**Background**

A rental firm hires out robot welding cells to fabrication shops, for weeks at a time. It needs a floor-mounted, six-axis arc welding robot arm, complete with wire feeder and torch. The units are craned between sites, programmed by strangers, driven into things, and stored unplugged between hires. About 800 arms a year are wanted.

**Goals**

- Reach of 2009 mm from the base axis to the wrist centre.
- Payload of 10 kg at the tool face, torch included, with its centre of mass up to 100 mm beyond the face and 80 mm off its axis.
- Axis speeds, from base to tool: 195, 175, 180, 400, 400 and 600 degrees/s.
- At least 300 degrees of turn at the base and 450 degrees at the tool, for seams round pipes.
- Repeatability of ±0.1 mm at the wire tip.
- Welding at 350 A and 60% duty with 1.2 mm wire.
- With the wrist straight and the torch off, the outer 700 mm of the arm passes through an opening 200 mm square, to work inside frames.
- If a hirer drives the base, shoulder or elbow past its travel, only small, renewable parts may suffer.
- Any motor can be changed on site without taking the arm's links apart.
- Axis positions survive six months unplugged.

**Constraints**

- Total mass at most 290 kg with feeder and torch, lifted from one crane hook.
- The floor plates in the cells have four M16 anchors on a 288 mm square.
- The tool face carries eight M4 threads on a 56 mm circle, with a 4 mm pin hole on the same circle.
- The existing controller is a separate cabinet with a 200 V servo supply. The welding source also stands apart.
- Spatter, grinding dust and fume are constant. Protection is to IP54.

**Design reasoning**

### What the load asks of six joints

The load's centre lies up to √(200² + 80²) = 215 mm from the wrist centre, as the tool face stands 100 mm beyond it. That gives 10 × 9.81 × 0.215 = 21 N m at J4 and J5, and 7.8 N m at J6. J6's gearing also pushes back on J5, so with the load out to one side J5's drive must hold up to 10 × 9.81 × (0.2 + 0.08) = 27 N m.

The links are 150 mm forward to J2, 790 mm to J3, 250 mm up and 1040 mm out: 150 + 790 + √(250² + 1040²) = 2009.6 mm.

Stretched level, I estimate 110 kg beyond J2 with its centre 0.94 m out, or about 1000 N m. J3 sees about 300 N m.

### Cables decide the layout

| Choice | Taken | Rejected, and why |
|---|---|---|
| Torch cable | Through J4, forearm and tool flange | Outside the wrist: at a 150 mm bend radius its loop is 300 mm wide, and the opening is 200 |
| J1 motor | 102 mm beside the axis, with a hollow reducer | On the axis: its 130 mm square body blocks the middle. At 100 mm radius, an outside harness must pay out 0.59 m over 340° |
| J5 and J6 motors | In the forearm | Behind the elbow: each is 96 mm long and pushes the feeder back as far; two long nested drive tubes must then surround the cable. My choice adds only 2.4 × 9.81 × 0.75 = 18 N m at J3 |
| Lower arm | Ductile iron | Aluminium: 10 kg at full stretch bends the 96 × 78 mm box, 9 mm walls, by about 0.7 mm at the load, against 0.3 in iron |

The feeder sits behind the elbow, in line with J4, so the torch cable runs straight.

### Drives, axis by axis

Rated torque is motor torque × ratio × efficiency (0.8 cycloidal, 0.6 hypoid), capped by the reducer.

| Axis | Motor, N m | Ratio | Rated / peak, N m | Static need, N m | Motor rpm at full speed |
|---|---|---|---|---|---|
| J1 | 8 | 133.6 | 850 / 2400 | none | 4340 |
| J2 | 8 | 160 | 1000 / 2500 | about 1000 | 4670 |
| J3 | 4 | 140 | 412 / 1029 | about 300 | 4200 |
| J4 | 1.27 | 72 | 54 / 95 | 21 + own weight | 4800 |
| J5 | 0.64 | 75.1 | 28 / 60 | 27 + own weight | 5010 |
| J6 | 0.64 | 35 | 13 / 35 | 8 | 3500; 5830 with J5 |

The large motors turn at 5000 rpm, the wrist's three at 6000. J2 at full stretch, and J5 with the load out to one side, have no rated torque to spare; acceleration there comes from their peaks.

J1 to J3 use cycloidal reducers with their own main bearings. Nine M12 screws on an 84 mm circle hold J2's carrier: 9 × 60 kN × 0.15 × 0.042 m = 3400 N m by friction, above the 2500 N m peak.

At J3 the carrier screws bear on aluminium. An M10 head at 42 kN presses with 42,000 / 106 = 400 MPa, which A356 can't bear. A 5 mm steel ring under all eight heads brings this to about 110 MPa.

### A wrist built round a hole

The tool flange leaves 44 mm clear at its narrowest. Hypoid rings surround the J4 spindle and the J5 hub, and their pinions stay outside the cable's passage. J6 goes through a cross shaft inside the J5 hub, then a mitre pair whose driven gear surrounds the passage. J5 and J6 each turn in one crossed roller bearing, 60 × 76 × 8. J4 has two angular-contact bearings of 85 mm bore.

Play at the tip comes from gears and bearings. The spacers of the angular-contact pairs are therefore ground together, the cross shaft's single spacer to its hub's measured shoulders, laminated shims set the hypoid meshes of J4 and J6 for now, and ground ones the mitre pair and J5's ring.

### A forearm clamped end to end

Two identical 195 mm tubes and a motor beam are clamped to the J4 spindle by eight M6 tie rods at 10 kN each. The joint opens at about 80 kN × 17.6 mm = 1.4 kN m, above J3's whole peak. One tube pattern serves twice; the price is an extra joint. Spigots centre the joints and dowels clock them.

### Stops that a hirer may hit

J1 has two plain 24 mm posts at 160 mm radius, one in a polyurethane buffer. Peak torque gives 2400 / 0.16 = 15 kN; at a 26 mm lever that is 287 MPa, below C45's yield of about 305. A run-in at speed bends a post, which is then drawn by its thread and renewed. The base's lug is 110 mm wide because grey iron is weak in tension. J2 and J3 have screwed steel stops.

### Pieces and processes at 800 a year

| Pieces | Material | Process | What it asks of the shape |
|---|---|---|---|
| Base | Grey iron | Sand casting, milling | 1.5° draft, 21 mm walls, core openings |
| Turret, lower arm | Ductile iron | Sand casting, milling | Draft; seats open to the cutter |
| Elbow, J4 gear case, forearm, wrist arm and housing | A356 | Sand casting, milling | Draft, raised faces to machine |
| Spindle, J5 hub, shafts, tool flange | 42CrMo4 | Turning | Round steps, drilled ends |
| Spur gears | 16MnCr5 | Hobbing, hardening, grinding | Free run-out for the hob |
| Pipe, spacers, J1 and J2 stops | C45 | Turning | Plain rings and steps |
| J4 motor plate, J5 gear case, wrist cover | 6061-T6 | Milling | Pockets reached from few sides |
| Guards, arm and side covers, brackets | Sheet steel | Laser, some bent | Flat blanks, straight bends |
| Torch's live parts | Brass, copper | Turning; neck bent | 45° bend at 90 mm radius |
| Torch insulators | Phenolic, polyimide | Turning | Plain bushes and discs |

Sand cores make the closed hollows, which a die's solid cores could not leave. Motors, reducers, hypoid and mitre sets, bearings, seals, feeder and sockets are bought.

### Cables, hoses and current

The harness rises through a 52 mm bore in J1, passes J2 and J3 in sleeves, and enters the forearm through J4. The torch cable has 1.2 m of free length to take the twist of J4 and J6.

350 A at 60% duty equals 350 × √0.6 = 271 A continuous: 3.9 A/mm² in the 70 mm² supply, 4.5 in the 60 mm² torch cable. Insulating feet under the feeder and a laminate disc behind the torch keep welding current out of the arm. The nozzle's insulator is polyimide, as I estimate 195 °C there.

### Assembly and service

1. Join turret and J1 reducer, and bolt them to the base from below.
2. Hang the lower arm with both its reducers, then fit the J2 motor.
3. Add the elbow, its J3 and J4 drives, and the forearm.
4. Bolt on the bench-built wrist, then fit the J6 and J5 motors.
5. Thread the harness; fit covers, feeder and torch.

With the motor cover and side covers off, the J5 and J6 motors come out with the wrist in place; J5's motor and gear case must leave before J6's motor. Each motor carries its joint's brake, so the link is propped first. For J2 and J3 it hangs from a hoist, by a round sling for 1000 kg that comes with the arm and goes round the forearm tube next to the elbow. At full stretch this lies 0.35 m from J3 and 1.14 m from J2, so it pulls 300 / 0.35 = 860 N or 1000 / 1.14 = 880 N. The arm must reach forward, so that its weight keeps the sling taut. If a motor fails in another pose, the link is hung from the hoist before its brake is released to bring it there. Changing J1's reducer means hoisting the robot.

### Check against the brief

- **Reach:** met, 2009 mm.
- **Payload:** missed, for want of a safe margin in the forearm beam. The root of its bulkhead is estimated to be at its fatigue limit at peak torque, and a break drops the wrist. How much thicker this root must be has to be worked out, with the motor room that it costs. J2 is at its rated torque when stretched, and J5 with the load out to one side. For both, the mean torque over the hardest welding cycle has to be worked out, then tested; if it passes the rating, that joint needs a larger motor or gearing.
- **Speeds:** met, for J5 and J6 together as well. J5's motion also turns J6's gearing, so with J5's spur gears of 18 and 26 teeth in J6 too, J5 would be held to about 110°/s in the adverse direction while J6 runs at 600°/s. J6 therefore has equal spur gears of 22 teeth, with the pinion's room bored wider: (600 + 400) / 6 × 35 = 5830 rpm, at 13 N m rated instead of 19.
- **Turn:** met, 340° and 540°. J4 and J6 both at their ends twist the torch cable by 470°. As strangers program the arm, the controller must limit the sum of the two angles, to a value still to be set from the cable's life in torsion; below 225° the tool would lose the 450° asked for.
- **Repeatability:** to be tested. With 0.05 mm of backlash, the mitre pair alone gives 0.15 mm of play at the tip when its load reverses. Its ground shim sets it to 0.02 mm, for 0.06 mm at the tip, if run-out allows. J5's hypoid set weighs more: its teeth mesh 35 mm from J5 and the tip lies 490 mm out, so 0.02 mm there gives 0.28 mm. Its ring's shim is ground too, until the ring only just turns free: one 0.05 mm layer of a laminated shim would change the play by 0.05 × (tan 10° + tan 30°) = 0.038 mm, or 0.5 mm at the tip. J4's teeth mesh 58 mm from its axis and J6's 32 mm, with the tip up to 490 and 104 mm out, so such a layer gives up to 0.32 and 0.12 mm there: the shims under their rings must be ground too. The play that run-out leaves must be measured at the tip. ±0.1 mm there allows J5's mesh 0.2 × 35 / 490 = 0.014 mm at most, with nothing left for the other joints; if run-out leaves more, J5 needs a truer gear set or a pinion sprung into mesh.
- **Opening:** met, about 167 × 122 mm.
- **Mass:** 258 kg estimated, to be weighed.
- **Lifting:** not shown yet. With the arm folded, I estimate about 100 kg on the most loaded of three eyebolts, and each bears 170 kg at 45°. But the load shifts with the pose, so the folded joint angles and the eyebolt loads at them have to be worked out and given to the crane's crew.
- **Welding current:** cable and torch temperatures to be tested.
- **Run-ins:** missed at J2 and J3; to be tested at speed at J1. J2 and J3 have no buffers, and their steel stops strike the turret and lower arm castings directly. Stretched and at 175°/s, the arm brings at least ½ × 110 × 0.94² × 3.05² = 450 J to J2's stop. Renewable buffers and strike plates have to be worked out for the energy at full speed, with the travel that they cost. J1's posts meet at least ½ × 110 × (0.15 + 0.94)² × 3.4² = 755 J; whether they can take this before the lugs or the reducer suffer must be calculated before that test.
- **Motor changes:** met, with a hoist and the arm's own sling to hold J2 and J3.
- **Stored positions:** met by calculation, if the C cells hold 7 Ah: 7 Ah / (6 × 0.12 mA) = 9700 h, or 13 months.
- **IP54:** missed for the whole arm. Motors, gear rooms and sockets are sealed for it, but the cable ways in base and forearm are open. Split glands on turret and elbow must close these above J1 and behind J4, a soft lip in which the torch cable can turn and sway must close the wrist end, gaskets the covers, and a cord in a groove the foot, which must still stand on metal. All have to be tested with the cables twisting and J5 bending.
- **Floor, tool face, 200 V supply and 1.2 mm wire:** met, with four 18 mm holes on a 288 mm square, eight M4 threads and a 4 mm pin hole on a 56 mm circle, 200 V motors, and a 1.4 mm tip bore.

The model that follows lacks the sling, the ground shims under J4's and J6's rings, the thicker bulkhead root, the buffers and strike plates of J2 and J3, and the seals of cable ways, covers and foot, and can't be released without them.

design.py (build123d, millimetres) builds the pieces and their assembly, and ends with product, the parts list, where each made piece names the folder of its shop programs. Part 1 of 4:

FILE: design.py
"""Six-axis hollow-wrist arc welding robot, 2009 mm reach, with wire feeder and torch."""

import functools
import math
from types import SimpleNamespace

from build123d import *


# ---------------------------------------------------------------- axes and pose
J2_X, J2_Z, ARM, ELBOW_UP, J5_X, FLANGE_X = 150, 525, 790, 250, 1040, 100
LEAN, DROOP, BEND = 32, 2.5, 42
TRAVEL = {"J1": (-170, 170), "J2": (-100, 160), "J3": (-178, 92), "J4": (-200, 200), "J5": (-140, 140), "J6": (-270, 270)}
POSE = {"J1": 0, "J2": -LEAN, "J3": LEAN + DROOP, "J4": 0, "J5": BEND, "J6": 0}

# ---------------------------------------------------------------- shop sizes
DRAFT, STOCK, GATE_REST, BACKLASH, SHEET, SHIM = 1.5, 3, 0.5, 0.02, 2, 0.5
SLIP, PILOT_SLIP, BOND = 0.03, 0.08, 0.1  # play of small pilots, large pilots and glued seats
SNUG, TIGHT, SHRINK = 0.01, 0.02, 0.09  # interference of bearing seats, key seats and large press fits
DOWEL_POSITION = 0.02  # the zone of each hole where two round dowels go into two round holes
O_RING = {2: (5.4, 1.5), 1.5: (4, 1.1)}  # by cord: what the step adds to the bore, and its depth; squeezed by a quarter
PITCH = {3: 0.5, 4: 0.7, 5: 0.8, 6: 1, 8: 1.25, 10: 1.5, 12: 1.75, 16: 2}
CLEAR = {3: 3.4, 4: 4.5, 5: 5.5, 6: 6.6, 8: 9, 10: 11, 12: 13.5, 16: 18}
HEAD = {3: 5.5, 4: 7, 5: 8.5, 6: 10, 8: 13, 10: 16, 12: 18, 16: 24}
SINK = {3: 6.5, 4: 8, 5: 9.5, 6: 11, 8: 14.5, 10: 17.5, 12: 20}
HEX_KEY = {3: 2.5, 4: 3, 5: 4, 6: 5, 8: 6, 10: 8, 12: 10, 16: 14}
KEYS = {8: (2, 2, 1.2, 8), 12: (4, 4, 2.5, 12), 14: (5, 5, 3, 18), 24: (8, 7, 4, 28)}  # DIN 6885 by shaft: wide, high, sunk, long


def polar(r, angle, about=(0, 0)):
    return (about[0] + r * math.cos(math.radians(angle)), about[1] + r * math.sin(math.radians(angle)))


def circle_of(d, count, start=0, about=(0, 0)):
    return [polar(d / 2, start + 360 * k / count, about) for k in range(count)]


def grid(us, vs):
    return [(u, v) for u in us for v in vs]


def moved(spots, by):
    return [(u + by[0], v + by[1]) for u, v in spots]


def box(u0, u1, v0, v1, r=0):
    return [(u0, v0, r), (u1, v0, r), (u1, v1, r), (u0, v1, r)]


def octagon(u0, u1, v0, v1, c, r=0):
    return [(u0 + c, v0, r), (u1 - c, v0, r), (u1, v0 + c, r), (u1, v1 - c, r), (u1 - c, v1, r), (u0 + c, v1, r), (u0, v1 - c, r), (u0, v0 + c, r)]


# ---------------------------------------------------------------- bought drives
BIG = SimpleNamespace(square=130, corner=38, flange=14, stator=120, brake=45, cap=96, cap_long=48, pilot=110, spigot=4, circle=145, screw=8, shaft=24, out=45, rotor=70, end=8)
MID = SimpleNamespace(square=90, corner=27, flange=10, stator=105, brake=38, cap=72, cap_long=36, pilot=80, spigot=3, circle=100, screw=6, shaft=14, out=30, rotor=48, end=5)
SMALL = SimpleNamespace(square=60, corner=17, flange=7, stator=66, brake=28, cap=48, cap_long=22, pilot=50, spigot=3, circle=70, screw=4, shaft=14, out=30, rotor=30, end=5)
TINY = SimpleNamespace(square=60, corner=17, flange=7, stator=48, brake=26, cap=48, cap_long=22, pilot=50, spigot=3, circle=70, screw=4, shaft=8, out=26, rotor=30, end=3)
J2_GEAR = SimpleNamespace(d=208, pilot=168, circle=190, screws=16, screw=8, carrier=140, bolt_circle=84, bolts=9, bolt=12, seal=110, motor=BIG, hub=104, hub_y=-132, ratio=160, size=100, rated=1000, peak=2500, grams=13000)
J3_GEAR = SimpleNamespace(d=159, pilot=128, circle=145, screws=16, screw=6, carrier=105, bolt_circle=58, bolts=8, bolt=10, seal=77, motor=MID, hub=84, hub_y=-136, ratio=140, size=42, rated=412, peak=1029, grams=6300)
J1_SPUR, J4_SPUR, WRIST_SPUR, J6_SPUR, MITRE = (2, 22, 80), (1, 28, 56), (1, 18, 26), (1, 22, 22), (1.5, 46)  # module and teeth
J1_RATIO = 36.75
# Hypoid sets with pinions of one start; a negative offset is left-handed. Toe and heel are measured along the pinion from the ring's axis
J4_HYPOID = SimpleNamespace(teeth=36, d=124, offset=28, module=1.9, radius=8, toe=43, heel=58)
J5_HYPOID = SimpleNamespace(teeth=36, d=78, offset=-23, module=1.5, radius=5, toe=20, heel=34)
J6_HYPOID = SimpleNamespace(teeth=35, d=74, offset=-18, module=1.4, radius=5, toe=20, heel=34)
HYPOID_CONE, HYPOID_FLANKS, HYPOID_PLAY = 5, (10, 30), 0.01


def centres(pair):
    return pair[0] * (pair[1] + pair[2]) / 2


# ---------------------------------------------------------------- base and turret
FOOT, FOOT_HIGH, BASE_TOP, BASE_WALL, DECK = 343, 26, 300, 21, 274
ANCHORS = grid((-144, 144), (-144, 144))  # the mounting face: four M16 bolts on a 288 square
FOOT_DOWELS = [(118, -158), (118, 158)]
PANEL_X, PANEL_THICK, STRAP_THICK, BRACKET_THICK, BRACKET_TIES = -186, 6, 5, 3, (22, 28)
PANEL_SCREWS = grid((-82, 82), (42, 132, 222))
J1_D, J1_PILOT, J1_CARRIER, J1_SEAT, J1_TOP = 250, 200, 180, BASE_TOP - 4, 360
J1_BOLTS, DECK_HOLES, J1_JACKS = circle_of(132, 9), circle_of(156, 3, 20), [polar(115, a) for a in (45, 136, 202, 280)]
J1_FROM_ABOVE = [polar(115, a) for a in (170, 182, 222, 234, 256, 268, 292, 304)]
J1_FROM_BELOW = [polar(115, a) for a in (330, 348, 12, 34, 56, 124, 148)]
PIPE_D, PIPE_TOP = 60, 423
DISC_D, DISC_Z, DISC_TOP, J1_PAD, GEAR_ROOF = 262, 350, 384, 425, 409
J1_MOTOR = polar(centres(J1_SPUR), 90)
CENTRE_GEAR_Z, CENTRE_SCREWS = 382, circle_of(94, 6)
J1_DOG, J1_PLUGS, J4_PLUGS = (160, 0), [(-28, -70), (-74, 22)], [(0, -50), (0, 50)]
J1_STOP, J2_STOP, J2_SPARE_STOP, J3_STOP = (-J1_DOG[0], 0), (0, 145), (34, 141), polar(112, 47)
POST_D, POST_IN, POST_OUT = 24, 36, 46  # the J1 stop posts
POST_LUG, BASE_LUG = (184, 28), (186, 55)  # reach and half width of their lugs, on the ductile turret and on the grey iron base
J2_STOP_SEAT, J2_STOP_LONG, J3_STOP_SEAT, J3_STOP_LONG, J3_STOP_PILOT = -82, 28, -84, 22, (20, 12)
LUG_Y, BACK_STOP = (-45, -77), [(-4, 415, 4), (50, 415, 4), (50, 483.5, 5), (-4, 472, 5)]
EYEBOLT, REAR_EYEBOLTS, EYEBOLT_SEAT, CHEEK_TOP = (J2_X, -16), [(-165, -70), (-165, 70)], 382, 632
SIDE_PADS, SIDE_TAPS = (-134, 170), [(-58, 367), (58, 367)]
TURRET_TIES = {"mast": (-52, 0), "shoulder": (-67, -37)}
SUPPLY_TIE = (-160, 0)

# Levels along J2 and J3, which are built alike.
HUB_FLOOR, CASE_END, INPUT_END, ARM_FACE, CASE_FACE, CHEEK_FACE, CARRIER_SEAT, POCKET_FLOOR, MOTOR_FACE = -114, -106, -104, -80, -53, -50, -42, -22, 15

# ---------------------------------------------------------------- lower arm
ARM_PARTING, ARM_WALL, RAIL_Y, RAIL_X, RAIL_Z = -115, 9, -194, 26, (185, 675)
ARM_ROWS = [(20, 92, -142, -86, 14), (85, 81, -168, -86, 36), (150, 66, -174, -90, 32), (270, 51, -174, -95, 10), (420, 48, -174, -96, 8), (590, 48, -174, -95, 8), (680, 55, -168, -92, 14), (770, 76, -132, -86, 8)]  # z, half width, outer y, inner y, chamfer
CORE_HOLES = (235, 420, 605)
CLAMP_Z, SUPPLY_D = (305, 590), 21.5
CLAMP_SCREWS = grid((-RAIL_X, RAIL_X), (-38, 38))
COVER_SCREWS = grid((-RAIL_X, RAIL_X), (205, 448, 662))
HUB_PLUGS, J3_MARK = [(30, 32), (-52, 20), (-32, ARM + 42), (0, ARM)], 78

# ---------------------------------------------------------------- elbow
HEAD_X, NECK_Z, FEEDER_PAD, FEEDER_PLATE = (65, 186), 158, 104, 6
J4_BEARING, J4_SEATS = (85, 110, 13), (147, 170)
J4_PINION = (128, J4_HYPOID.offset)
J4_MOTOR = polar(centres(J4_SPUR), -90, J4_PINION)
J4_CASE, J4_CASE_Z, J4_PLATE_Z, J4_NOSE_Z, J4_ROOM_Z, J4_PARTING = (87, 182, -50, 68), 109, 99, 181, 134, 130
J4_CASE_SCREWS, J4_DOWELS = [(128, -38), (163, -6), (97, 54), (159, 54)], [(102, -24), (154, -26)]
J4_PLATE_SCREWS = [(93, -41), (93, 38), (174, -41), (174, 59)]
J4_PLATE_DOWELS, KEEPER_SCREWS = [(95, 4), (172, 22)], circle_of(42, 6, 90)
J4_RETAINER_SCREWS, J4_COVER_SCREWS, J4_RING_SCREWS = circle_of(123, 8, 22.5), circle_of(148, 8, 22.5), circle_of(74, 8)
SPINDLE_X = 114
J4_COVER_DOWELS, HEAD_PLUG, PRESSURE_RING = [(-75, 0), (75, 0)], (110, ELBOW_UP), 5
DOWEL_SLOT = (6, 5 + SLIP)  # in the J4 cover: along and across the line between its dowels
GUARD_SCREWS, BOX_SCREWS, GUARD_TIE_Z = [(143, 104), (163, 104)], [(115, 52), (146, 52)], 74
PAD_SCREWS = grid((-55, 20), (-34, -2))
FEEDER_X, FEEDER_Y, FEEDER_Z = (-135, 48), (-80, 150), (127, 342)
FEEDER_FEET, FEEDER_TIE = [(-148, -20), (-148, 110), (-90, 163), (25, 163)], (-145, 30)

# ---------------------------------------------------------------- forearm
TUBE_X, TUBE, TUBE_HALF, TUBE_BORE, SPIGOT, BEAM_FLANGE = 200, 195, 51, 60, 66, 10
TIE_RODS, TIE_ROD, TIE_ROD_IN, TUBE_DOWEL = circle_of(77, 8, 22.5), 420, 13, [(0, 39)]
TUBE_EARS = (25, 170)
TUBE_TAPS = grid(TUBE_EARS, (-24, 24))
BEAM_X = TUBE_X + 2 * TUBE
BULKHEAD_X, WRIST_X, BEAM_HALF, RIM_Y, BAY_Y, BAY_SEAT_Y, BAY_HALF = 870, 880, 55, -50, -107, -78, 44.5
BAY_SCREWS, BEAM_TIE = grid((648, 709, 786, 845), (-49.5, 49.5)), (622, 0)
HATCH, HATCH_SCREWS = (813, -9), grid((-36, 36), (-22, 22))
J5_PINION, J6_PINION = (-83, -J5_HYPOID.offset), (-87, J6_HYPOID.offset)  # each lies clear of the other's ring
J5_SHAFT_WAY, J6_MOTOR_WAY = 10, 21
J5_SHAFT, J6_MOTOR = polar(centres(WRIST_SPUR), J5_SHAFT_WAY, J5_PINION), polar(centres(J6_SPUR), J6_MOTOR_WAY, J6_PINION)
J5_MOTOR = polar(centres(WRIST_SPUR), -90, J5_SHAFT)
CASE_X, CASE_SEAT_X, CASE_SCREWS = (735, 771), 761, [(750, -39), (763, -39)]
SPUR_ROOM_X, WHEEL_X, PINION_X, PINION_SEAT_X = 899, 898, 910, 986
PINION_BEARING, RING_NUT = (10, 30, 9), 32
PINION_SPACER = PINION_SEAT_X - PINION_X - 2 * PINION_BEARING[2]
WRIST_EARS, WRIST_SCREWS, WRIST_DOWELS = [(-14, -46), (-14, 46)], [(-80, 45), (-80, -45)], [(-52, -47), (-52, 46)]
SPUR_PLUGS = [(888, 32), (888, 13), (888, -29)]

# ---------------------------------------------------------------- wrist; levels along J5 are distances from the forearm's axis
PASSAGE, WRIST_WALL, MITRE_ROOM, HOUSING_FACE, ARM_INNER, J5_SEAL, J5_SEAT, ARM_OUTER = 46, 23.5, 28.5, 50, 52, 57, 62, 108
ROLLER, J6_SEAT, J6_FACE, RING_D, MITRE_BORE, MITRE_BACK = (60, 76, 8), 55, 66, 100, 52, 42
TAIL_SEAL, CROSS_BEARING, CROSS_SEATS, HUB_NOSE = (48, 54, 4), (25, 37, 7), (46, 81), 42
HUB_END = CROSS_SEATS[1] + CROSS_BEARING[2]
CROSS_END, J5_RING_SEAT, J6_RING_SEAT = HUB_END + 3, 73, 98
HUB_SCREWS = [polar(43, a) for a in (70, 114, 158, 202, 246, 290)]
RETAINER_SCREWS, J5_RING_SCREWS, J6_RING_SCREWS = circle_of(86, 16), circle_of(50, 8), circle_of(13, 4)
J6_SCREWS = circle_of(88, 10, 18)
WRIST_END = [polar(60, 22.5 + 45 * k, (J5_X, 0)) for k in range(8)]
WRIST_COVER_SCREWS, WRIST_PLUGS = circle_of(105, 8, 22.5), [(-30, 0), (36, -8), (4, 34)]
TOOL_SCREWS, TOOL_PIN = circle_of(56, 8, 22.5), (28, 0)  # the hollow tool flange: eight M4 and a 4 H7 pin hole on 56
MITRE_SCREW, MITRE_PLUG = (0, 38), (48, 0)

# ---------------------------------------------------------------- torch, along J6 from the wrist centre
MOUNT_X, SKIRT_X, BODY_X, BUSH_X, COLLAR_X, COLLAR_END = 104, 110.5, 125, 238, 242, 314
PIN_X, NECK_X, BLOCK_X, BLOCK_D, BUSH_D, BUSH_START = (150, 208), 256, (178, 294), 28, 34, 210
CLAMP_X, CLAMP_SIDES, CLAMP_SEAT, SLIT, CLOCK_PIN = (186, 286), (-9.6, 9.6), 4.5, (3, 24), [(0, 224)]
LINER_D, LINER_SCREW, NECK_PIN = 4.5, (0, 34), [(0, 273)]
NECK_D, JACKET_D, NECK_STRAIGHT, NECK_R, NECK_ANGLE, NECK_END = 14, 19, 87, 90, 45, 44
NECK_BORE, JACKET_BORE, JACKET_X, NECK_THREAD = 8, 16, 299, 9
JACKET_END, NOZZLE_START, SEAT_END, DIFFUSER_START, NECK_TIP, TIP_START, TIP_SEAT = -2, 4, 14, 16, 23, 38, 46  # levels beyond the bend

# ================================================================ modelling helpers
WAY = {"+X": Vector(1, 0, 0), "-X": Vector(-1, 0, 0), "+Y": Vector(0, 1, 0), "-Y": Vector(0, -1, 0), "+Z": Vector(0, 0, 1), "-Z": Vector(0, 0, -1)}
features = []


def piece(make):
    """Builds a piece once, and keeps the list of its machined features beside it for the programs."""
    @functools.cache
    def built():
        features.clear()
        part = make()
        built.features = list(features)
        return part
    return built


def note(kind, **sizes):
    features.append(SimpleNamespace(kind=kind, **sizes))


def spot(side, level, at=(0, 0)):
    """The point at a level along a side's axis; at gives the other two coordinates in the order x, y, z."""
    rest = list(at[:2])
    rest.insert("XYZ".index(side[-1]), level)
    return Vector(*rest)


def on(side, level, at=(0, 0), spin=0):
    """A place whose z points to that side."""
    return Plane(spot(side, level, at), x_dir=(0, 1, 0) if side[1] == "X" else (1, 0, 0), z_dir=WAY[side]).location * Rot(0, 0, spin)


def corners(points):
    """For each corner (u, v, radius): where its arc starts, its middle and its end, or the point alone if it is sharp."""
    out = []
    for a, b, c in zip([points[-1], *points], points, [*points[1:], points[0]]):
        p, r = Vector(*b[:2]), b[2] if len(b) > 2 else 0
        back, ahead = (Vector(*a[:2]) - p).normalized(), (Vector(*c[:2]) - p).normalized()
        half = math.radians(back.get_angle(ahead)) / 2
        arc = [p + back * (r / math.tan(half)), p + (back + ahead).normalized() * (r / math.sin(half) - r), p + ahead * (r / math.tan(half))] if r else [p]
        out.append([(q.X, q.Y) for q in arc])
    return out


def sketch(side, level, shape):
    """A face from a list of corners (u, v, radius), or from a circle (diameter, centre)."""
    if isinstance(shape, tuple):
        return Face(Wire.make_circle(shape[0] / 2, Plane(on(side, level, shape[1]))))
    arcs, sides = [[spot(side, level, q) for q in arc] for arc in corners(shape)], []
    for arc, following in zip(arcs, [*arcs[1:], arcs[0]]):
        if len(arc) == 3:
            sides.append(Edge.make_three_point_arc(*arc))
        if (arc[-1] - following[0]).length > 1e-6:
            sides.append(Edge.make_line(arc[-1], following[0]))
    return Face(Wire(sides))


def pad(side, level, shape, height, mode=Mode.ADD):
    extrude(sketch(side, level, shape), height, dir=WAY[side], mode=mode)


def rods(side, level, spots, d, height, mode=Mode.ADD):
    extrude([sketch(side, level, (d, at)) for at in spots], height, dir=WAY[side], mode=mode)


def spun(points, place=Location(), mode=Mode.ADD):
    """Revolves corners (radius, z, corner radius) about the z of a place."""
    revolve(place * sketch("+Y", 0, points), place.z_axis, mode=mode)


def drafted(side, start, end, shape, edge=0):
    """A solid that rises toward a side with the pattern's draft, its far edge rounded."""
    base = sketch(side, start, shape)
    base = base if base.normal_at().dot(WAY[side]) > 0 else -base
    solid = Solid.extrude(base, WAY[side] * abs(end - start))
    walls = [f for f in solid.faces() if abs(f.normal_at().dot(WAY[side])) < 0.5]
    solid = solid.draft(walls, Plane(on(side, start)), DRAFT)
    return solid.fillet(edge, solid.faces().sort_by(Axis((0, 0, 0), WAY[side]))[-1].edges()) if edge else solid


def slab(axis, low, parting, high, shape, edge=0):
    """A solid drafted both ways from the parting."""
    return drafted("+" + axis, parting, high, shape, edge).fuse(drafted("-" + axis, parting, low, shape, edge))


def blend(solid, radius):
    """Adds a solid, with a fillet where it meets what is there."""
    add(solid)
    fillet(edges(Select.NEW), radius)


def facets(a0, a1, b0, b1, mid, chamfers, r, swap=False):
    """A section with four chamfers, drafted along b from the parting at mid. Chamfers go round from the corner (a1, b1)."""
    up, down = (math.tan(math.radians(DRAFT)) * abs(b - mid) for b in (b1, b0))
    c, d, e, f = chamfers
    points = [(a1, mid, 0), (a1 - up, b1 - c, r), (a1 - up - c, b1, r), (a0 + up + d, b1, r), (a0 + up, b1 - d, r),
              (a0, mid, 0), (a0 + down, b0 + e, r), (a0 + down + e, b0, r), (a1 - down - f, b0, r), (a1 - down, b0 + f, r)]
    return [(b, a, q) for a, b, q in points] if swap else points


def lofted(side, sections, ruled=True):
    return Solid.make_loft([sketch(side, level, shape).outer_wire() for level, shape in sections], ruled)


def eased(rows, count):
    """Rows at even steps on a smooth curve through the given ones that never overshoots them."""
    rates = [[(v - u) / (b[0] - a[0]) for u, v in zip(a, b)] for a, b in zip(rows, rows[1:])]
    slopes = [rates[0], *([2 * p * q / (p + q) if p * q > 0 else 0 for p, q in zip(a, b)] for a, b in zip(rates, rates[1:])), rates[-1]]
    out = []
    for i in range(count):
        s = rows[0][0] + (rows[-1][0] - rows[0][0]) * i / (count - 1)
        k = max(j for j in range(len(rows) - 1) if rows[j][0] <= s)
        h = rows[k + 1][0] - rows[k][0]
        t = (s - rows[k][0]) / h
        out.append([(1 + 2 * t) * (1 - t) ** 2 * a + t * (1 - t) ** 2 * h * p + t * t * (3 - 2 * t) * b + t * t * (t - 1) * h * q for a, b, p, q in zip(rows[k], rows[k + 1], slopes[k], slopes[k + 1])])
    return out


# ---------------------------------------------------------------- machined features; the tool comes from the side named
def faced(side, level, shape, what, stock=2 * STOCK):
    pad(side, level, shape, stock, Mode.SUBTRACT)
    note("face", side=side, level=level, shape=shape, stock=stock, what=what)


def pocket(side, level, shape, depth, what, cutter=20, fit=False):
    pad(side, level, shape, -depth, Mode.SUBTRACT)
    note("pocket", side=side, level=level, shape=shape, depth=depth, cutter=cutter, fit=fit, what=what)


def bored(side, level, at, d, depth, what, cored=0, fit=False, cord=0):
    """A round recess; a seat that fits has a lead-in. cored: the opening that is there already. cord: of the O-ring in a step at its mouth."""
    if cord:
        wider, deep = O_RING[cord]
        bored(side, level, at, d + wider, deep, "O-ring step", cored)
        level, depth = level - deep * sum(WAY[side]), depth - deep
    lead = [(d / 2, -0.5), (d / 2 + 0.5, 0)] if fit else [(d / 2, 0)]
    spun([(0, 0), (0, -depth), (d / 2, -depth), *lead], on(side, level, at), Mode.SUBTRACT)
    note("bore", side=side, level=level, at=at, d=d, depth=depth, cored=cored, fit=fit, what=what)


def spigot(side, level, at, d, depth, clear, what):
    """Leaves a round spigot with a lead-in, and a shoulder out to the diameter clear."""
    spun([(d / 2 - 0.5, 0), (d / 2, -0.5), (d / 2, -depth), (clear / 2, -depth), (clear / 2, 0)], on(side, level, at), Mode.SUBTRACT)
    note("spigot", side=side, level=level, at=at, d=d, depth=depth, clear=clear, what=what)


def back_faced(side, level, at, d, width, what):
    """A seat for screw heads behind a flange, cut through its bore."""
    pad(side, level, (d, at), -width, Mode.SUBTRACT)
    note("back", side=side, level=level, at=at, d=d, width=width, what=what)


def slit(wide, across, mouth, floor):
    """A saw cut in the plane x = 0, into an end of a round piece."""
    pad("+X", -wide / 2, box(-across / 2, across / 2, *sorted((mouth, floor))), wide, Mode.SUBTRACT)
    note("slit", side="+X", wide=wide, across=across, mouth=mouth, floor=floor)


def holes(side, level, spots, d, depth, what, tap=0, pitch=0, ream=False, sink=None, through=False, flat=False, jig=False):
    """Holes from a level. pitch: of a fine thread. sink: diameter and depth of a counterbore. flat: the floor is a shoulder."""
    pitch = pitch or PITCH.get(tap, 0)
    core = round(d - pitch + 0.01, 1) if tap else round(d - (0.2 if d < 13 else 0.5), 1) if ream else d
    deep = depth + (0 if through else 3 * pitch if tap else 1.5 if ream and not (jig or flat) else 0)
    mouth = [(sink[0] / 2, 0), (sink[0] / 2, -sink[1]), (d / 2, -sink[1])] if sink else [(d / 2, 0)]
    end = [(d / 2, -depth), (core / 2, -depth)] if deep > depth else [(d / 2, -depth)] if ream and not (flat or through) else []
    end += [((core if deep > depth else d) / 2, -deep), (0, -deep)] if through or flat else [(core / 2, -deep), (0, -deep - 0.3 * core)]
    tool = Solid.revolve(sketch("+Y", 0, [(0, 0), *mouth, *end]), 360, Axis.Z)
    add([on(side, level, at) * tool for at in spots], mode=Mode.SUBTRACT)
    note("holes", side=side, level=level, spots=spots, d=d, depth=depth, core=core, deep=deep, tap=tap, pitch=pitch, ream=ream, sink=sink, through=through, flat=flat, jig=jig, what=what)


def zero_mark(side, level, at):
    """A witness dot; it faces the one on the next link when the joint stands at zero."""
    holes(side, level, [at], 2.5, 0.8, "zero mark", jig=True)


def gate(pull, at, toward, wide=24, deep=10):
    """Where the runner meets a casting on its parting, and the side from which it comes."""
    return SimpleNamespace(pull=pull, at=Vector(at), toward=toward, wide=wide, deep=deep, parting=at["XYZ".index(pull[1])])


def runner(gate, long):
    across = WAY[gate.pull].cross(WAY[gate.toward]) * gate.wide / 2
    ends = [[v for v, w in zip(p, WAY[gate.pull]) if not w] for p in (gate.at - WAY[gate.toward] * 3 - across, gate.at + WAY[gate.toward] * long + across)]
    return drafted(gate.pull, gate.parting, gate.parting + gate.deep, box(*sorted(p[0] for p in ends), *sorted(p[1] for p in ends)))


def gate_rest(side, gate):
    """What stays of a gate on a raw face, when it has been milled off from that side"""
    add(runner(gate, STOCK).split(Plane(gate.at + WAY[gate.toward] * GATE_REST, z_dir=WAY[gate.toward]), Keep.BOTTOM))
    note("gate", side=side, **vars(gate))


def counterbored(side, level, spots, d, depth, what):
    rods(side, level, spots, d, -depth, Mode.SUBTRACT)
    note("sinks", side=side, level=level, spots=spots, d=d, depth=depth, what=what)


def tapped(side, level, spots, m, depth, what, **how):
    holes(side, level, spots, m, depth, what, tap=m, **how)


def cleared(side, level, spots, m, depth, what, sunk=0, **how):
    holes(side, level, spots, CLEAR[m], depth, what, sink=(SINK[m], sunk) if sunk else None, through=True, **how)


def motor_screws(motor, about=(0, 0)):
    return circle_of(motor.circle, 4, 45, about)


# ================================================================ castings: body as cast, core, then machining
@functools.cache
def base_body():
    with BuildPart() as body:
        add(drafted("+Z", -STOCK, FOOT_HIGH, box(-FOOT / 2, FOOT / 2, -FOOT / 2, FOOT / 2, 24), 4))
        blend(lofted("+Z", [(z, box(-h, h, -h, h, r)) for z, h, r in ((10, 164, 122), (288, 143, 140), (BASE_TOP + STOCK, 132, 129))]), 4)
        add(drafted("+Z", -STOCK, 238, box(PANEL_X - 25, -90, -102, 102, 8), 4))
        pad("-X", PANEL_X - STOCK, box(-110, 110, -10, 250), 30, Mode.SUBTRACT)
        add(drafted("+Z", 220, BASE_TOP + STOCK, box(-BASE_LUG[0], -110, -BASE_LUG[1], BASE_LUG[1], 16)))
    return body.part


@functools.cache
def base_core():
    with BuildPart() as core:
        add(lofted("+Z", [(z, box(-h, h, -h, h, r)) for z, h, r in ((-30, 161 - BASE_WALL, 102), (-STOCK, 164 - BASE_WALL, 104), (DECK - 14, 145 - BASE_WALL, 120), (DECK - 2, 112, 108))]))
        add(drafted("+Z", 52, 212, box(PANEL_X + 12, -100, -76, 76, 8), 6))
        add(drafted("+X", PANEL_X - 10, PANEL_X + 30, box(-69, 69, 55, 205, 12)))  # connector window
        with BuildPart():
            add(drafted("+Z", -STOCK, 255, box(PANEL_X - 45, PANEL_X + 20, -120, 120, 8), 4))
            pad("+X", PANEL_X - STOCK, box(-130, 130, -10, 260), 30, Mode.SUBTRACT)
    return core.part


@piece
def make_base():
    with BuildPart() as base:
        add(base_body())
        add(base_core(), mode=Mode.SUBTRACT)
        gate_rest("-Z", gate("+Z", (FOOT / 2, 0, -STOCK), "+X", 44, 18))
        faced("-Z", 0, box(-190, 178, -172, 172), "foot", STOCK)
        cleared("-Z", 0, ANCHORS, 16, FOOT_HIGH, "anchor holes", jig=True)
        holes("-Z", 0, FOOT_DOWELS, 10, FOOT_HIGH, "locating holes", ream=True, through=True, jig=True)
        rods("+Z", DECK - 2, DECK_HOLES, 8, BASE_TOP - DECK, Mode.SUBTRACT)  # tooling holes
        faced("+Z", BASE_TOP, box(-BASE_LUG[0], 135, -135, 135), "top", STOCK)
        bored("+Z", BASE_TOP, (0, 0), J1_CARRIER, BASE_TOP - J1_SEAT, "J1 carrier seat", fit=True)
        bored("+Z", J1_SEAT, (0, 0), 77, 4, "pipe flange recess", cord=2)
        bored("+Z", J1_SEAT - 4, (0, 0), PIPE_D + 2, J1_SEAT - DECK - 1, "pipe seat", fit=True)
        cleared("+Z", J1_SEAT, J1_BOLTS, 12, J1_SEAT - DECK + 2, "carrier bolts")
        counterbored("-Z", DECK - 2, J1_BOLTS, 24, 2, "seats of the carrier bolts")
        bored("+Z", BASE_TOP, J1_STOP, POST_D, POST_IN, "J1 stop", fit=True)
        faced("-X", PANEL_X, box(-104, 104, 0, 240), "connector face", STOCK)
        tapped("-X", PANEL_X, PANEL_SCREWS, 6, 12, "plate screws", jig=True)
        zero_mark("+Z", BASE_TOP, (0, -130))
    return base.part


CHEEK = [(44, 356, 4), (140, 356, 8), (256, 462, 12), (252, 585, 30), (205, CHEEK_TOP + STOCK, 16), (98, CHEEK_TOP + STOCK, 16), (46, 575, 30)]


@functools.cache
def turret_body():
    with BuildPart() as body:
        spun([(0, DISC_Z - 10), (DISC_D / 2, DISC_Z - 10), (DISC_D / 2, DISC_TOP + 4, 9), (0, DISC_TOP + 4)])
        add(slab("Y", -140, 0, 140, box(-140, 140, DISC_Z - 6, DISC_TOP + 3)), mode=Mode.INTERSECT)
        spun([(0, DISC_TOP - 9), (110, DISC_TOP - 9), (99, DISC_TOP + 6, 10), (95, J1_PAD + 8, 12), (0, J1_PAD + 8)])
        add(slab("Y", -140, 0, 140, box(-140, 140, DISC_Z - 20, J1_PAD + 5)), mode=Mode.INTERSECT)
        add(drafted("+Y", -110, LUG_Y[1] + 6, box(-16, 90, J1_PAD - 12, J1_PAD + 20, 5), 3), mode=Mode.SUBTRACT)  # room for the arm at its back stop
        add(slab("Y", CHEEK_FACE, 0, MOTOR_FACE + STOCK, CHEEK, 2))
        add(drafted("+Y", 0, 170, box(-72, 72, DISC_Z + 2, J1_PAD + 7, 12), 5))
        add(drafted("+Y", 0, 58, [(76, 358, 8), (139, 358, 8), (245, 456, 8), (76, 456, 8)], 5))
        add(drafted("-Y", *LUG_Y, [(100, 372, 5), (150, 372, 5), (178, 397, 5), (176, 416, 5), (100, 416, 5)], 3))  # forward stop of J2
        add(drafted("-Y", *LUG_Y, BACK_STOP, 3))
        add(slab("Y", -POST_LUG[1], 0, POST_LUG[1], box(120, POST_LUG[0], DISC_Z - 4, 392, 4), 3))
        add(slab("Y", -88, 0, 88, box(-183, -104, DISC_Z + 2, DISC_TOP + 2, 6), 4))  # lifting lug
        add(drafted("-Y", -90, SIDE_PADS[0], box(-72, 72, DISC_Z + 2, DISC_TOP - 3, 5), 3))
        add(drafted("-Y", -125, SIDE_PADS[0] - 3, box(-36, 36, DISC_Z + 4, DISC_TOP - 5, 3), 1.5))
        add(drafted("-Y", 58, 1, [(104, 394, 9), (160, 394, 9), (214, 444, 9), (104, 444, 9)], 5), mode=Mode.SUBTRACT)
        add(drafted("-Y", MOTOR_FACE + STOCK, 1, (BIG.pilot - 2 * STOCK, (J2_X, J2_Z)), 4), mode=Mode.SUBTRACT)
    return body.part


@functools.cache
def turret_core():
    with BuildPart() as core:
        spun([(0, 300), (87, 300), (87, GEAR_ROOF, 4), (27, GEAR_ROOF), (27, 465), (0, 465)])  # gear room
        add(slab("Y", -90, 0, 90, box(-95, 95, 306, 458)), mode=Mode.INTERSECT)
        add(drafted("+Y", 60, 152, box(-40, 40, 365, GEAR_ROOF - 1, 10), 5))
        with BuildPart():
            add(drafted("-Y", 0, LUG_Y[0], box(-10, 56, J1_PAD, 492, 4)))  # the room behind the back stop
            add(turret_body(), mode=Mode.SUBTRACT)
    return core.part


def carrier_seat(gear, at):
    """What a reducer's carrier and its motor bolt to, the bolts' heads lying under the motor"""
    motor = gear.motor
    bored("-Y", CHEEK_FACE, at, gear.carrier, CARRIER_SEAT - CHEEK_FACE, "carrier seat", fit=True)
    bored("+Y", MOTOR_FACE, at, motor.pilot, MOTOR_FACE - POCKET_FLOOR, "motor seat", fit=True, cord=motor.spigot / 2)
    bored("+Y", POCKET_FLOOR, at, motor.shaft + 20, POCKET_FLOOR - CARRIER_SEAT + 1, "input passage")
    cleared("+Y", POCKET_FLOOR, circle_of(gear.bolt_circle, gear.bolts, 0, at), gear.bolt, POCKET_FLOOR - CARRIER_SEAT, "carrier bolts")
    tapped("+Y", MOTOR_FACE, motor_screws(motor, at), motor.screw, 2.5 * motor.screw, "motor screws")


def bracket_screws(at):
    return circle_of(20, 2, 90, at)


@piece
def make_turret():
    with BuildPart() as turret:
        add(turret_body())
        add(turret_core(), mode=Mode.SUBTRACT)
        faced("-Z", DISC_Z, box(-132, POST_LUG[0] + 1, -132, 132), "reducer face")
        bored("-Z", DISC_Z, J1_DOG, POST_D, POST_IN, "stop post", fit=True)
        bored("-Z", DISC_Z, (0, 0), J1_PILOT, J1_TOP - DISC_Z + 1, "reducer seat", cored=170, fit=True, cord=2)
        bored("-Z", GEAR_ROOF, (0, 0), 75, 8, "pipe seal seat", cored=52, fit=True)
        tapped("-Z", DISC_Z, J1_FROM_BELOW, 10, 18, "reducer screws")
        bored("-Z", GEAR_ROOF + 8, (0, 0), PIPE_D + 4, 16, "pipe passage", cored=52)
        pocket("+Z", J1_PAD + 7.5, box(-106, 73, 34, 182, 11), 7.5, "J1 motor face")
        pocket("+Z", J1_PAD + 7.5, box(-106, -6, -110, 56, 11), 7.5, "bracket face")
        bored("+Z", J1_PAD, J1_MOTOR, BIG.pilot, 5, "J1 motor seat", fit=True, cord=2)
        bored("+Z", J1_PAD - 5, J1_MOTOR, 56, 15, "pinion passage")
        tapped("+Z", J1_PAD, motor_screws(BIG, J1_MOTOR), 8, 20, "J1 motor screws", jig=True)
        tapped("+Z", J1_PAD, [p for at in TURRET_TIES.values() for p in bracket_screws(at)], 5, 10, "bracket screws")
        tapped("+Z", J1_PAD, J1_PLUGS, 8, J1_PAD - GEAR_ROOF, "grease ports", through=True, jig=True)
        cleared("-Z", DISC_Z, J1_FROM_ABOVE, 10, DISC_TOP - DISC_Z - 10, "reducer screws")
        counterbored("+Z", DISC_TOP + 3, J1_FROM_ABOVE, SINK[10], 14, "reducer screws")
        tapped("+Z", DISC_TOP + 3, J1_JACKS, 8, DISC_TOP + 3 - DISC_Z, "jacking threads", through=True, jig=True)
        pocket("+Y", MOTOR_FACE + STOCK, box(J2_X - 70, J2_X + 70, J2_Z - 67, J2_Z + 70, 11), STOCK, "J2 motor face")
        carrier_seat(J2_GEAR, (J2_X, J2_Z))
        faced("+Z", CHEEK_TOP, box(90, 215, -52, 20), "eyebolt face", STOCK)
        tapped("+Z", CHEEK_TOP, [EYEBOLT], 10, 20, "eyebolt")
        counterbored("+Z", EYEBOLT_SEAT + 4, REAR_EYEBOLTS, 26, 4, "eyebolt seats")
        tapped("+Z", EYEBOLT_SEAT, REAR_EYEBOLTS, 10, 20, "eyebolts", jig=True)
        pocket("+Z", EYEBOLT_SEAT + 4.5, box(-200, -142, -22, 22, 11), 4.5, "supply bracket face")
        tapped("+Z", EYEBOLT_SEAT, bracket_screws(SUPPLY_TIE), 5, 10, "supply bracket screws")
        for side, level in zip(("-Y", "+Y"), SIDE_PADS):
            tapped(side, level, SIDE_TAPS, 12, 18, "transport brackets", jig=True)
        zero_mark("-Y", SIDE_PADS[0] - 3, (0, DISC_Z + 9))
        zero_mark("-Y", LUG_Y[1], (J2_X, 409))
    return turret.part


def arm_section(half, outer, inner, chamfer, wall=0):
    c = max(chamfer - 0.5 * wall, 6)
    return facets(wall - half, half - wall, outer + wall, inner - wall, ARM_PARTING, (5, 5, c, c), 5)


@functools.cache
def lower_arm_body():
    with BuildPart() as body:
        add(lofted("+Z", [(z, arm_section(*row)) for z, *row in eased(ARM_ROWS, 16)], ruled=False))
        spun([(0, 131), (84, 131, 6), (104, 180), (0, 180)], on("-Y", 0), Mode.SUBTRACT)  # the hollow over the lower hub
        for gear, z in ((J2_GEAR, 0), (J3_GEAR, ARM)):
            add(drafted("-Y", ARM_PARTING, gear.hub_y, (2 * gear.hub, (0, z)), 10))
            add(drafted("+Y", ARM_PARTING, ARM_FACE + STOCK, (2 * gear.hub, (0, z))))
            add(drafted("-Y", ARM_FACE + STOCK, HUB_FLOOR, (gear.pilot - 7, (0, z)), 4), mode=Mode.SUBTRACT)
        for x in (-RAIL_X, RAIL_X):
            blend(drafted("-Y", -150, RAIL_Y - STOCK, box(x - 8, x + 8, *RAIL_Z, 6)), 4)
        for at in HUB_PLUGS:
            add(drafted("-Y", -125, -141, (28, at), 3))
            add(drafted("+Y", -141, -135, (16, at)), mode=Mode.SUBTRACT)
        blend(drafted("+Y", -100, J2_STOP_SEAT + 2, box(-25, J2_SPARE_STOP[0] + 16, J2_STOP[1] - 25, J2_STOP[1] + 25, 10)), 3)
        add(drafted("-Y", -120, J3_GEAR.hub_y - 5, box(-15, 15, ARM + 58, ARM + 80, 4), 2))  # pad on the upper hub
    return body.part


@functools.cache
def lower_arm_core():
    with BuildPart() as core:
        add(lofted("+Z", [(z, arm_section(*row, ARM_WALL)) for z, *row in eased(ARM_ROWS, 16)[2:14]], ruled=False))
        for z in CORE_HOLES:
            add(drafted("+Y", -112, -65, (35, (0, z))))
    return core.part


@piece
def make_lower_arm():
    with BuildPart() as arm:
        add(lower_arm_body())
        add(lower_arm_core(), mode=Mode.SUBTRACT)
        gate_rest("+Y", gate("+Y", (0, ARM_PARTING, -J2_GEAR.hub), "-Z", 28, 16))
        for gear, z in ((J2_GEAR, 0), (J3_GEAR, ARM)):
            faced("+Y", ARM_FACE, (2 * gear.hub, (0, z)), "hub face", STOCK)
            bored("+Y", ARM_FACE, (0, z), gear.pilot, ARM_FACE - CASE_END + 1, "reducer seat", cored=gear.pilot - 10, fit=True, cord=2)
            tapped("+Y", ARM_FACE, circle_of(gear.circle, gear.screws, 0, (0, z)), gear.screw, 20, "reducer screws")
        bored("+Y", J2_STOP_SEAT + 2, J2_STOP, 40.2, 2, "stop seat")
        tapped("+Y", J2_STOP_SEAT, [J2_STOP], 16, 18, "J2 stop", through=True)
        tapped("+Y", J2_STOP_SEAT + 2, [J2_SPARE_STOP], 16, 20, "stop for a shorter range", through=True)
        faced("-Y", RAIL_Y, box(-35, 35, *RAIL_Z), "cover rails", STOCK)
        tapped("-Y", RAIL_Y, COVER_SCREWS + [(x, z + v) for z in CLAMP_Z for x, v in CLAMP_SCREWS], 5, 12, "cover screws")
        tapped("-Y", -135, HUB_PLUGS, 8, HUB_FLOOR + 135, "grease ports", through=True, jig=True)
        zero_mark("-Z", 0.7 - J2_GEAR.hub, (0, ARM_FACE - 5))
        x, z = polar(J3_GEAR.hub - 0.4, J3_MARK, (0, ARM))
        zero_mark("+Z", z, (x, ARM_FACE - 5))
    return arm.part


WEB = [(-86, -83, 75), (50, -83, 40), (86, -40, 40), (86, 88, 8), (84, 98, 8), (84, 180, 6), (66, 180, 6), (60, 152, 30), (44, FEEDER_PAD + STOCK, 6), (-86, FEEDER_PAD + STOCK, 18)]
# The gusset on the near side ties the head to the web, past the J4 gear case.
GUSSET = [(8, 84, 5), (47, 84, 55), (78, 32, 60), (82, 10, 2), (88, 10, 2), (94, 32, 40), (162, 149, 20), (162, 190, 20),
          (150, 225, 5), (67, 225, 5), (67, 176, 20), (62, 152, 20), (44, 102, 8), (8, 102, 5)]
GUSSET_Y, GUSSET_TAPS = (-54, -78), [(80, 150), (80, 168), (104, 66), (136, 122), (136, 138)]
GUSSET_FILLET, GUSSET_TOE, CASE_FACE_Y = 10, (8, 58), -60  # its fillet to the web, the heights between which its toe runs out, and the end of the gear case's face


@functools.cache
def elbow_housing_body():
    with BuildPart() as body:
        add(lofted("+X", [(x, facets(ELBOW_UP - h, ELBOW_UP + h, -h, h, 0, [0.54 * h] * 4, 10, swap=True)) for x, h in ((55, 82), (150, 82), (195, 66))]))
        add(slab("Y", -90, 0, 90, box(HEAD_X[0] - 4.5, HEAD_X[1] + 4.5, 150, 350)), mode=Mode.INTERSECT)
        add(slab("Y", -62, 0, 63, box(72, 173, NECK_Z - 6, 225, 8), 5))
        add(slab("Y", CHEEK_FACE, 0, MOTOR_FACE + STOCK, WEB, 3))
        add(drafted("+Y", 78, 85, (24, HEAD_PLUG), 2))
        with BuildPart():
            add(drafted("-Y", -44, GUSSET_Y[1], GUSSET))
            pad("+X", 40, [(GUSSET_Y[0] + 2, GUSSET_TOE[0]), *grid([GUSSET_Y[1] - 2], GUSSET_TOE)], 80, Mode.SUBTRACT)
            add(drafted("-Y", -44, J3_STOP_SEAT - 2, (43, J3_STOP), 1.5))
            add([drafted("-Y", -70, GUSSET_Y[1] - 3, (15, at), 1.5) for at in GUSSET_TAPS])
            add(drafted("+Y", -84, -67, box(98, 124, 150, 208, 6), 4), mode=Mode.SUBTRACT)
            add(drafted("-Y", -30, GUSSET_Y[0], box(84, 200, 0, NECK_Z - 4, GUSSET_FILLET + 2), GUSSET_FILLET), mode=Mode.SUBTRACT)
    return body.part


@functools.cache
def elbow_housing_core():
    with BuildPart() as core:
        spun([(0, 20), (64, 20), (64, 141, 4), (48, 141), (48, 230), (0, 230)], on("+X", 0, (0, ELBOW_UP)))
        add(slab("Y", -70, 0, 70, box(25, 224, 150, 350)), mode=Mode.INTERSECT)
        spun([(0, NECK_Z - 0.5), (23.5, NECK_Z - 0.5), (23.5, J4_NOSE_Z + 3, 2), (13.5, J4_NOSE_Z + 3), (13.5, 210), (0, 210)], on("+Z", 0, J4_PINION))  # pinion passage
        with BuildPart():
            add(drafted("-Y", 0, GUSSET_Y[0], box(78, 185, 10, NECK_Z, 4)))  # the room for the gear case
            add(elbow_housing_body(), mode=Mode.SUBTRACT)
    return core.part

@piece
def make_elbow_housing():
    axis = (0, ELBOW_UP)
    with BuildPart() as elbow:
        add(elbow_housing_body())
        add(elbow_housing_core(), mode=Mode.SUBTRACT)
        gate_rest("+Y", gate("+Y", (WEB[0][0], 0, 30), "-X", 30, 13))
        pocket("+Y", MOTOR_FACE + STOCK, box(-50, 50, -50, 50, 11), STOCK, "J3 motor face")
        carrier_seat(J3_GEAR, (0, 0))
        pocket("+X", 174, box(CASE_FACE_Y, 76, NECK_Z - 22, NECK_Z, 10.5), 88, "gear case face")
        faced("-Y", J3_STOP_SEAT, (44, J3_STOP), "stop seat", 2)
        bored("-Y", J3_STOP_SEAT, J3_STOP, J3_STOP_PILOT[0], J3_STOP_PILOT[1] + 0.5, "stop pilot", fit=True)
        tapped("-Y", J3_STOP_SEAT + J3_STOP_PILOT[1] + 0.5, [J3_STOP], 12, 26, "J3 stop")
        tapped("-Y", GUSSET_Y[1] - 3, GUSSET_TAPS, 5, 10, "equipment holes")
        zero_mark("-Y", GUSSET_Y[1], polar(J3_GEAR.hub + 8, J3_MARK))
        tapped("+Y", 85, [HEAD_PLUG], 8, 22, "grease port", through=True)
        faced("+X", HEAD_X[1], (156, axis), "front face")
        bored("+X", HEAD_X[1], axis, J4_BEARING[1], HEAD_X[1] - J4_SEATS[0] + SHIM, "J4 bearing seat", cored=94, fit=True, cord=1.5)
        bored("+X", J4_SEATS[0], axis, 103, 8, "bearing shoulder", cored=94)
        tapped("+X", HEAD_X[1], [(u, v + ELBOW_UP) for u, v in J4_RETAINER_SCREWS], 4, 10, "retainer screws")
        bored("-X", HEAD_X[0] - 5, axis, 182, 5, "rear face", cored=126)
        bored("-X", HEAD_X[0], axis, 134, 62, "ring gear room", cored=126, fit=True, cord=2)
        tapped("-X", HEAD_X[0], [(u, v + ELBOW_UP) for u, v in J4_COVER_SCREWS], 4, 10, "cover screws")
        holes("-X", HEAD_X[0], moved(J4_COVER_DOWELS, axis), 5, 7, "cover dowels", ream=True)
        pocket("+Y", MOTOR_FACE + STOCK, box(-100, 49, FEEDER_PAD, FEEDER_PAD + 22, 8.5), MOTOR_FACE + STOCK - CHEEK_FACE + 1, "feeder pad", 16)
        tapped("+Z", FEEDER_PAD, PAD_SCREWS, 8, 18, "feeder plate screws", jig=True)
        tapped("-Z", NECK_Z, J4_CASE_SCREWS, 6, 14, "gear case screws", jig=True)
        holes("-Z", NECK_Z, J4_DOWELS, 5, 9, "dowels", ream=True, jig=True)
    return elbow.part


@functools.cache
def j4_gear_case_body():
    with BuildPart() as body:
        add(slab("Z", J4_CASE_Z - 2, J4_PARTING, NECK_Z + 2, box(*J4_CASE, 9), 4))
        add(drafted("+Z", NECK_Z, J4_NOSE_Z + 2, (47, J4_PINION)))
    return body.part


@piece
def make_j4_gear_case():
    with BuildPart() as case:
        add(j4_gear_case_body())
        gate_rest("+Z", gate("-Z", (J4_CASE[0], 9, J4_PARTING), "-X"))
        faced("-Z", J4_CASE_Z, box(*J4_CASE), "plate face", 2)
        bored("-Z", J4_CASE_Z, J4_PINION, 62, J4_ROOM_Z - J4_CASE_Z, "wheel room")
        bored("-Z", J4_CASE_Z, J4_MOTOR, 34, J4_ROOM_Z - J4_CASE_Z, "pinion room")
        counterbored("-Z", J4_ROOM_Z, [J4_MOTOR], 20, 4, "room for the end screw")
        bored("-Z", J4_ROOM_Z, J4_PINION, 32, J4_NOSE_Z - J4_ROOM_Z - 3 + SHIM, "bearing seat", fit=True)
        bored("-Z", J4_NOSE_Z - 3, J4_PINION, 27, 6, "bearing shoulder")
        tapped("-Z", J4_ROOM_Z, moved(KEEPER_SCREWS, J4_PINION), 3, 7, "keeper screws", jig=True)
        cleared("-Z", J4_CASE_Z, J4_CASE_SCREWS, 6, NECK_Z - J4_CASE_Z + 2, "case screws", sunk=20)
        tapped("-Z", J4_CASE_Z, J4_PLATE_SCREWS, 5, 12, "plate screws")
        holes("-Z", J4_CASE_Z, J4_PLATE_DOWELS, 5, 6, "plate dowels", ream=True)
        faced("+Z", J4_NOSE_Z, (48, J4_PINION), "nose", 2)
        spigot("+Z", J4_NOSE_Z, J4_PINION, 43, J4_NOSE_Z - NECK_Z, 196, "nose and joint face")
        holes("+Z", NECK_Z, J4_DOWELS, 5, 6, "dowels", ream=True)
    return case.part


def tube_section(near, far, half, near_chamfer, far_chamfer=27):
    return facets(near, far, -half, half, 0, (far_chamfer, near_chamfer, near_chamfer, far_chamfer), min(8, near_chamfer))


@functools.cache
def forearm_tube_body():
    with BuildPart() as body:
        pad("+X", -10, tube_section(-TUBE_HALF, TUBE_HALF, TUBE_HALF, 27), TUBE + 20)
        for x in TUBE_EARS:
            pad("-Y", -38, [(x - 10, 0), (x - 7.5, -32, 7), (x + 7.5, -32, 7), (x + 10, 0), (x + 7.5, 32, 7), (x - 7.5, 32, 7)], 16)
        add(slab("Z", -60, 0, 60, box(-7.5, TUBE + 3.5, -TUBE_HALF, 70)), mode=Mode.INTERSECT)
    return body.part


@functools.cache
def forearm_tube_core():
    with BuildPart() as core:
        spun([(0, -45), (27, -45), (27, 13), (45, 13, 3), (45, TUBE - 14, 3), (27, TUBE - 14), (27, TUBE + 45), (0, TUBE + 45)], on("+X", 0))
        add(slab("Z", -60, 0, 60, box(-42, TUBE + 38, -70, 70)), mode=Mode.INTERSECT)
    return core.part


def tube_root(x, flange):
    """The spigot, dowel and tie rod holes by which each length of the forearm sits on the one before"""
    faced("-X", x - 4, (124, (0, 0)), "spigot end", 4)
    spigot("-X", x - 4, (0, 0), SPIGOT - PILOT_SLIP, 4, 124, "spigot and joint face")
    bored("-X", x - 4, (0, 0), TUBE_BORE, 18, "cable passage", cored=52)
    cleared("-X", x, TIE_RODS, 6, flange, "tie rods")
    holes("-X", x, TUBE_DOWEL, 5, 6, "dowel", ream=True)


@piece
def make_forearm_tube():
    with BuildPart() as tube:
        add(forearm_tube_body())
        add(forearm_tube_core(), mode=Mode.SUBTRACT)
        tube_root(0, 14)
        faced("+X", TUBE, (124, (0, 0)), "joint face", 4)
        bored("+X", TUBE, (0, 0), SPIGOT, 5, "spigot seat", cored=52, fit=True)
        bored("+X", TUBE - 5, (0, 0), TUBE_BORE, 10, "cable passage", cored=52)
        cleared("+X", TUBE, TIE_RODS, 6, 15, "tie rods")
        holes("+X", TUBE, TUBE_DOWEL, 5, 5, "dowel", ream=True)
        tapped("-Y", -TUBE_HALF, TUBE_TAPS, 4, 15, "equipment holes", sink=(SINK[4], 1.5), through=True)
        zero_mark("+Z", TUBE_HALF, (5, 0))
    return tube.part


@functools.cache
def forearm_beam_body():
    with BuildPart() as body:
        rows = ((BEAM_X - 10, TUBE_HALF, 29), (BEAM_X + 3, TUBE_HALF, 29), (BEAM_X + 40, BEAM_HALF, 2), (WRIST_X + 10, BEAM_HALF, 2))
        add(lofted("+X", [(x, facets(RIM_Y - 3.5, TUBE_HALF, -h, h, 0, (27, c, c, 27), 2.5)) for x, h, c in rows]))
        with BuildPart():
            pad("+X", BULKHEAD_X - 6, facets(BAY_Y, -40, -BEAM_HALF, BEAM_HALF, 0, (4, 16, 16, 4), 4), 26)
            add(slab("Z", -60, 0, 60, box(BULKHEAD_X - 3.5, WRIST_X + 15, -120, 0)), mode=Mode.INTERSECT)
        add(slab("Z", -60, 0, 60, box(BEAM_X - 7.5, WRIST_X + 3.5, -120, 70)), mode=Mode.INTERSECT)
    return body.part


BAY = [(BEAM_X + 15, -28, 9), (BEAM_X + 42, -BAY_HALF, 9), (BULKHEAD_X, -BAY_HALF, 8.2), (BULKHEAD_X, BAY_HALF, 8.2), (BEAM_X + 42, BAY_HALF, 9), (BEAM_X + 15, 28, 9)]


@functools.cache
def forearm_beam_core():
    with BuildPart() as core:
        rows = ((BEAM_X + 13, -44, 44, 24), (BEAM_X + 42, -33, 49, 7), (BULKHEAD_X - 22, -33, 49, 7), (BULKHEAD_X - 8, -24, 39, 5), (WRIST_X + 40, -24, 39, 5))
        add(lofted("+X", [(x, facets(y, 45, -h, h, 0, (24, c, c, 24), 4)) for x, y, h, c in rows]))
        pad("+X", BEAM_X - 45, (54, (0, 0)), 61)
        add(slab("Z", -60, 0, 60, box(BEAM_X - 42, WRIST_X + 36, -70, 70)), mode=Mode.INTERSECT)
        add(slab("Z", -41, 0, 41, box(BEAM_X + 44, BULKHEAD_X - 8, -90, -15, 6)))
    return core.part


@piece
def make_forearm_beam():
    with BuildPart() as beam:
        add(forearm_beam_body())
        add(forearm_beam_core(), mode=Mode.SUBTRACT)
        tube_root(BEAM_X, BEAM_FLANGE)
        back_faced("-X", BEAM_X + BEAM_FLANGE, (0, 0), 92, 8, "nut seats")
        pocket("-Y", BAY_Y, box(BULKHEAD_X - 22, BULKHEAD_X, -66, 66, 8.5), RIM_Y - BAY_Y, "motor face", 16)
        pocket("-Y", RIM_Y - 4, box(BEAM_X - 12, BULKHEAD_X - 4, -66, 66, 8.5), 4, "cover face", 16)
        pocket("-Y", RIM_Y, BAY, 21, "motor bay", 16)
        tapped("-Y", RIM_Y, BAY_SCREWS, 4, 10, "cover screws")
        faced("+X", WRIST_X, box(BAY_Y, TUBE_HALF, -BEAM_HALF, BEAM_HALF), "wrist face", 4)
        bored("+X", WRIST_X, J6_MOTOR, TINY.pilot, 11, "J6 motor seat", fit=True)
        tapped("+X", WRIST_X, motor_screws(TINY, J6_MOTOR), 4, 10, "J6 motor screws", through=True)
        bored("+X", WRIST_X, J5_SHAFT, 19, 8.5, "seat of shaft seal and bearing", fit=True)
        holes("+X", WRIST_X - 8.5, [J5_SHAFT], 16, 1.5, "shaft passage", through=True)
        cleared("+X", WRIST_X, WRIST_SCREWS, 5, 10, "wrist screws")
        tapped("+X", WRIST_X, WRIST_EARS, 6, 12, "wrist screws")
        holes("+X", WRIST_X, WRIST_DOWELS, 5, 5, "dowels", ream=True)
        for side, level in (("+Z", BEAM_HALF), ("-Z", -BEAM_HALF)):
            cleared(side, level, CASE_SCREWS, 4, BEAM_HALF - BAY_HALF, "gear case screws", sunk=4.5)
            pocket(side, level, box(HATCH[0] - 29, HATCH[0] + 29, HATCH[1] - 17, HATCH[1] + 17, 10), 8, "hand hole", 16)
            tapped(side, level, moved(HATCH_SCREWS, HATCH), 4, 11, "side cover screws", through=True)
        tapped("+Y", TUBE_HALF, [BEAM_TIE], 4, 6.5, "tie mount", through=True, jig=True)
    return beam.part


def hood_section(outer, half, c, wall=0):
    rim = RIM_Y + 2 + bool(wall)
    top = half - wall - (rim - outer) * math.tan(math.radians(DRAFT))
    outer, c = outer + wall, c - 0.6 * wall
    return [(rim, wall - half), (outer + c, -top, 4), (outer, c - top, 4), (outer, top - c, 4), (outer + c, top, 4), (rim, half - wall)]


@functools.cache
def motor_cover_body():
    rows = [(BEAM_X + 7, -60, 29, 6), (BEAM_X + 40, -92, BEAM_HALF, 16), (BEAM_X + 78, BAY_Y, BEAM_HALF, 16), (BULKHEAD_X + 5, BAY_Y, BEAM_HALF, 16)]
    with BuildPart() as body:
        add(lofted("+X", [(x, hood_section(*row)) for x, *row in rows]))
        add(drafted("-Y", RIM_Y + 4, BAY_Y - 4, box(BEAM_X + 8, BULKHEAD_X - 0.5, -70, 70)), mode=Mode.INTERSECT)
        for x, z in BAY_SCREWS:
            add(drafted("+Y", BAY_Y - 1, BAY_SEAT_Y - 2, box(x - 5.2, x + 5.2, *sorted((z - math.copysign(5.2, z), 1.4 * z)), 5)), mode=Mode.SUBTRACT)
    return body.part


@functools.cache
def motor_cover_core():
    room = [(BEAM_X + 15, -64, 32, 7), (BEAM_X + 42, -92, BEAM_HALF, 16), (BEAM_X + 79, BAY_Y, BEAM_HALF, 16), (BULKHEAD_X + 30, BAY_Y, BEAM_HALF, 16)]
    with BuildPart() as core:
        add(lofted("+X", [(x, hood_section(*row, 4)) for x, *row in room]))
        add(drafted("-Y", RIM_Y + 4, BAY_Y, box(BEAM_X, BULKHEAD_X + 25, -70, 70)), mode=Mode.INTERSECT)
        for x, z in BAY_SCREWS:
            add(drafted("-Y", RIM_Y + 4, BAY_Y, box(x - 10, x + 10, *sorted((z - math.copysign(9, z), 1.4 * z)), 9.5)), mode=Mode.SUBTRACT)
        add(drafted("+Y", RIM_Y + 2, RIM_Y + 27, box(BEAM_X, BULKHEAD_X + 25, -62, 62, 8)))
    return core.part


@piece
def make_motor_cover():
    with BuildPart() as cover:
        add(motor_cover_body())
        add(motor_cover_core(), mode=Mode.SUBTRACT)
        gate_rest("+Y", gate("-Y", (750, RIM_Y + 2, -BEAM_HALF), "-Z"))
        faced("+Y", RIM_Y, box(BEAM_X, BULKHEAD_X, -BEAM_HALF - 1, BEAM_HALF + 1), "rim", 2)
        cleared("+Y", RIM_Y, BAY_SCREWS, 4, RIM_Y - BAY_SEAT_Y + 2, "cover screws")
        counterbored("-Y", BAY_SEAT_Y - 2, BAY_SCREWS, SINK[4], 2, "screw seats")
    return cover.part
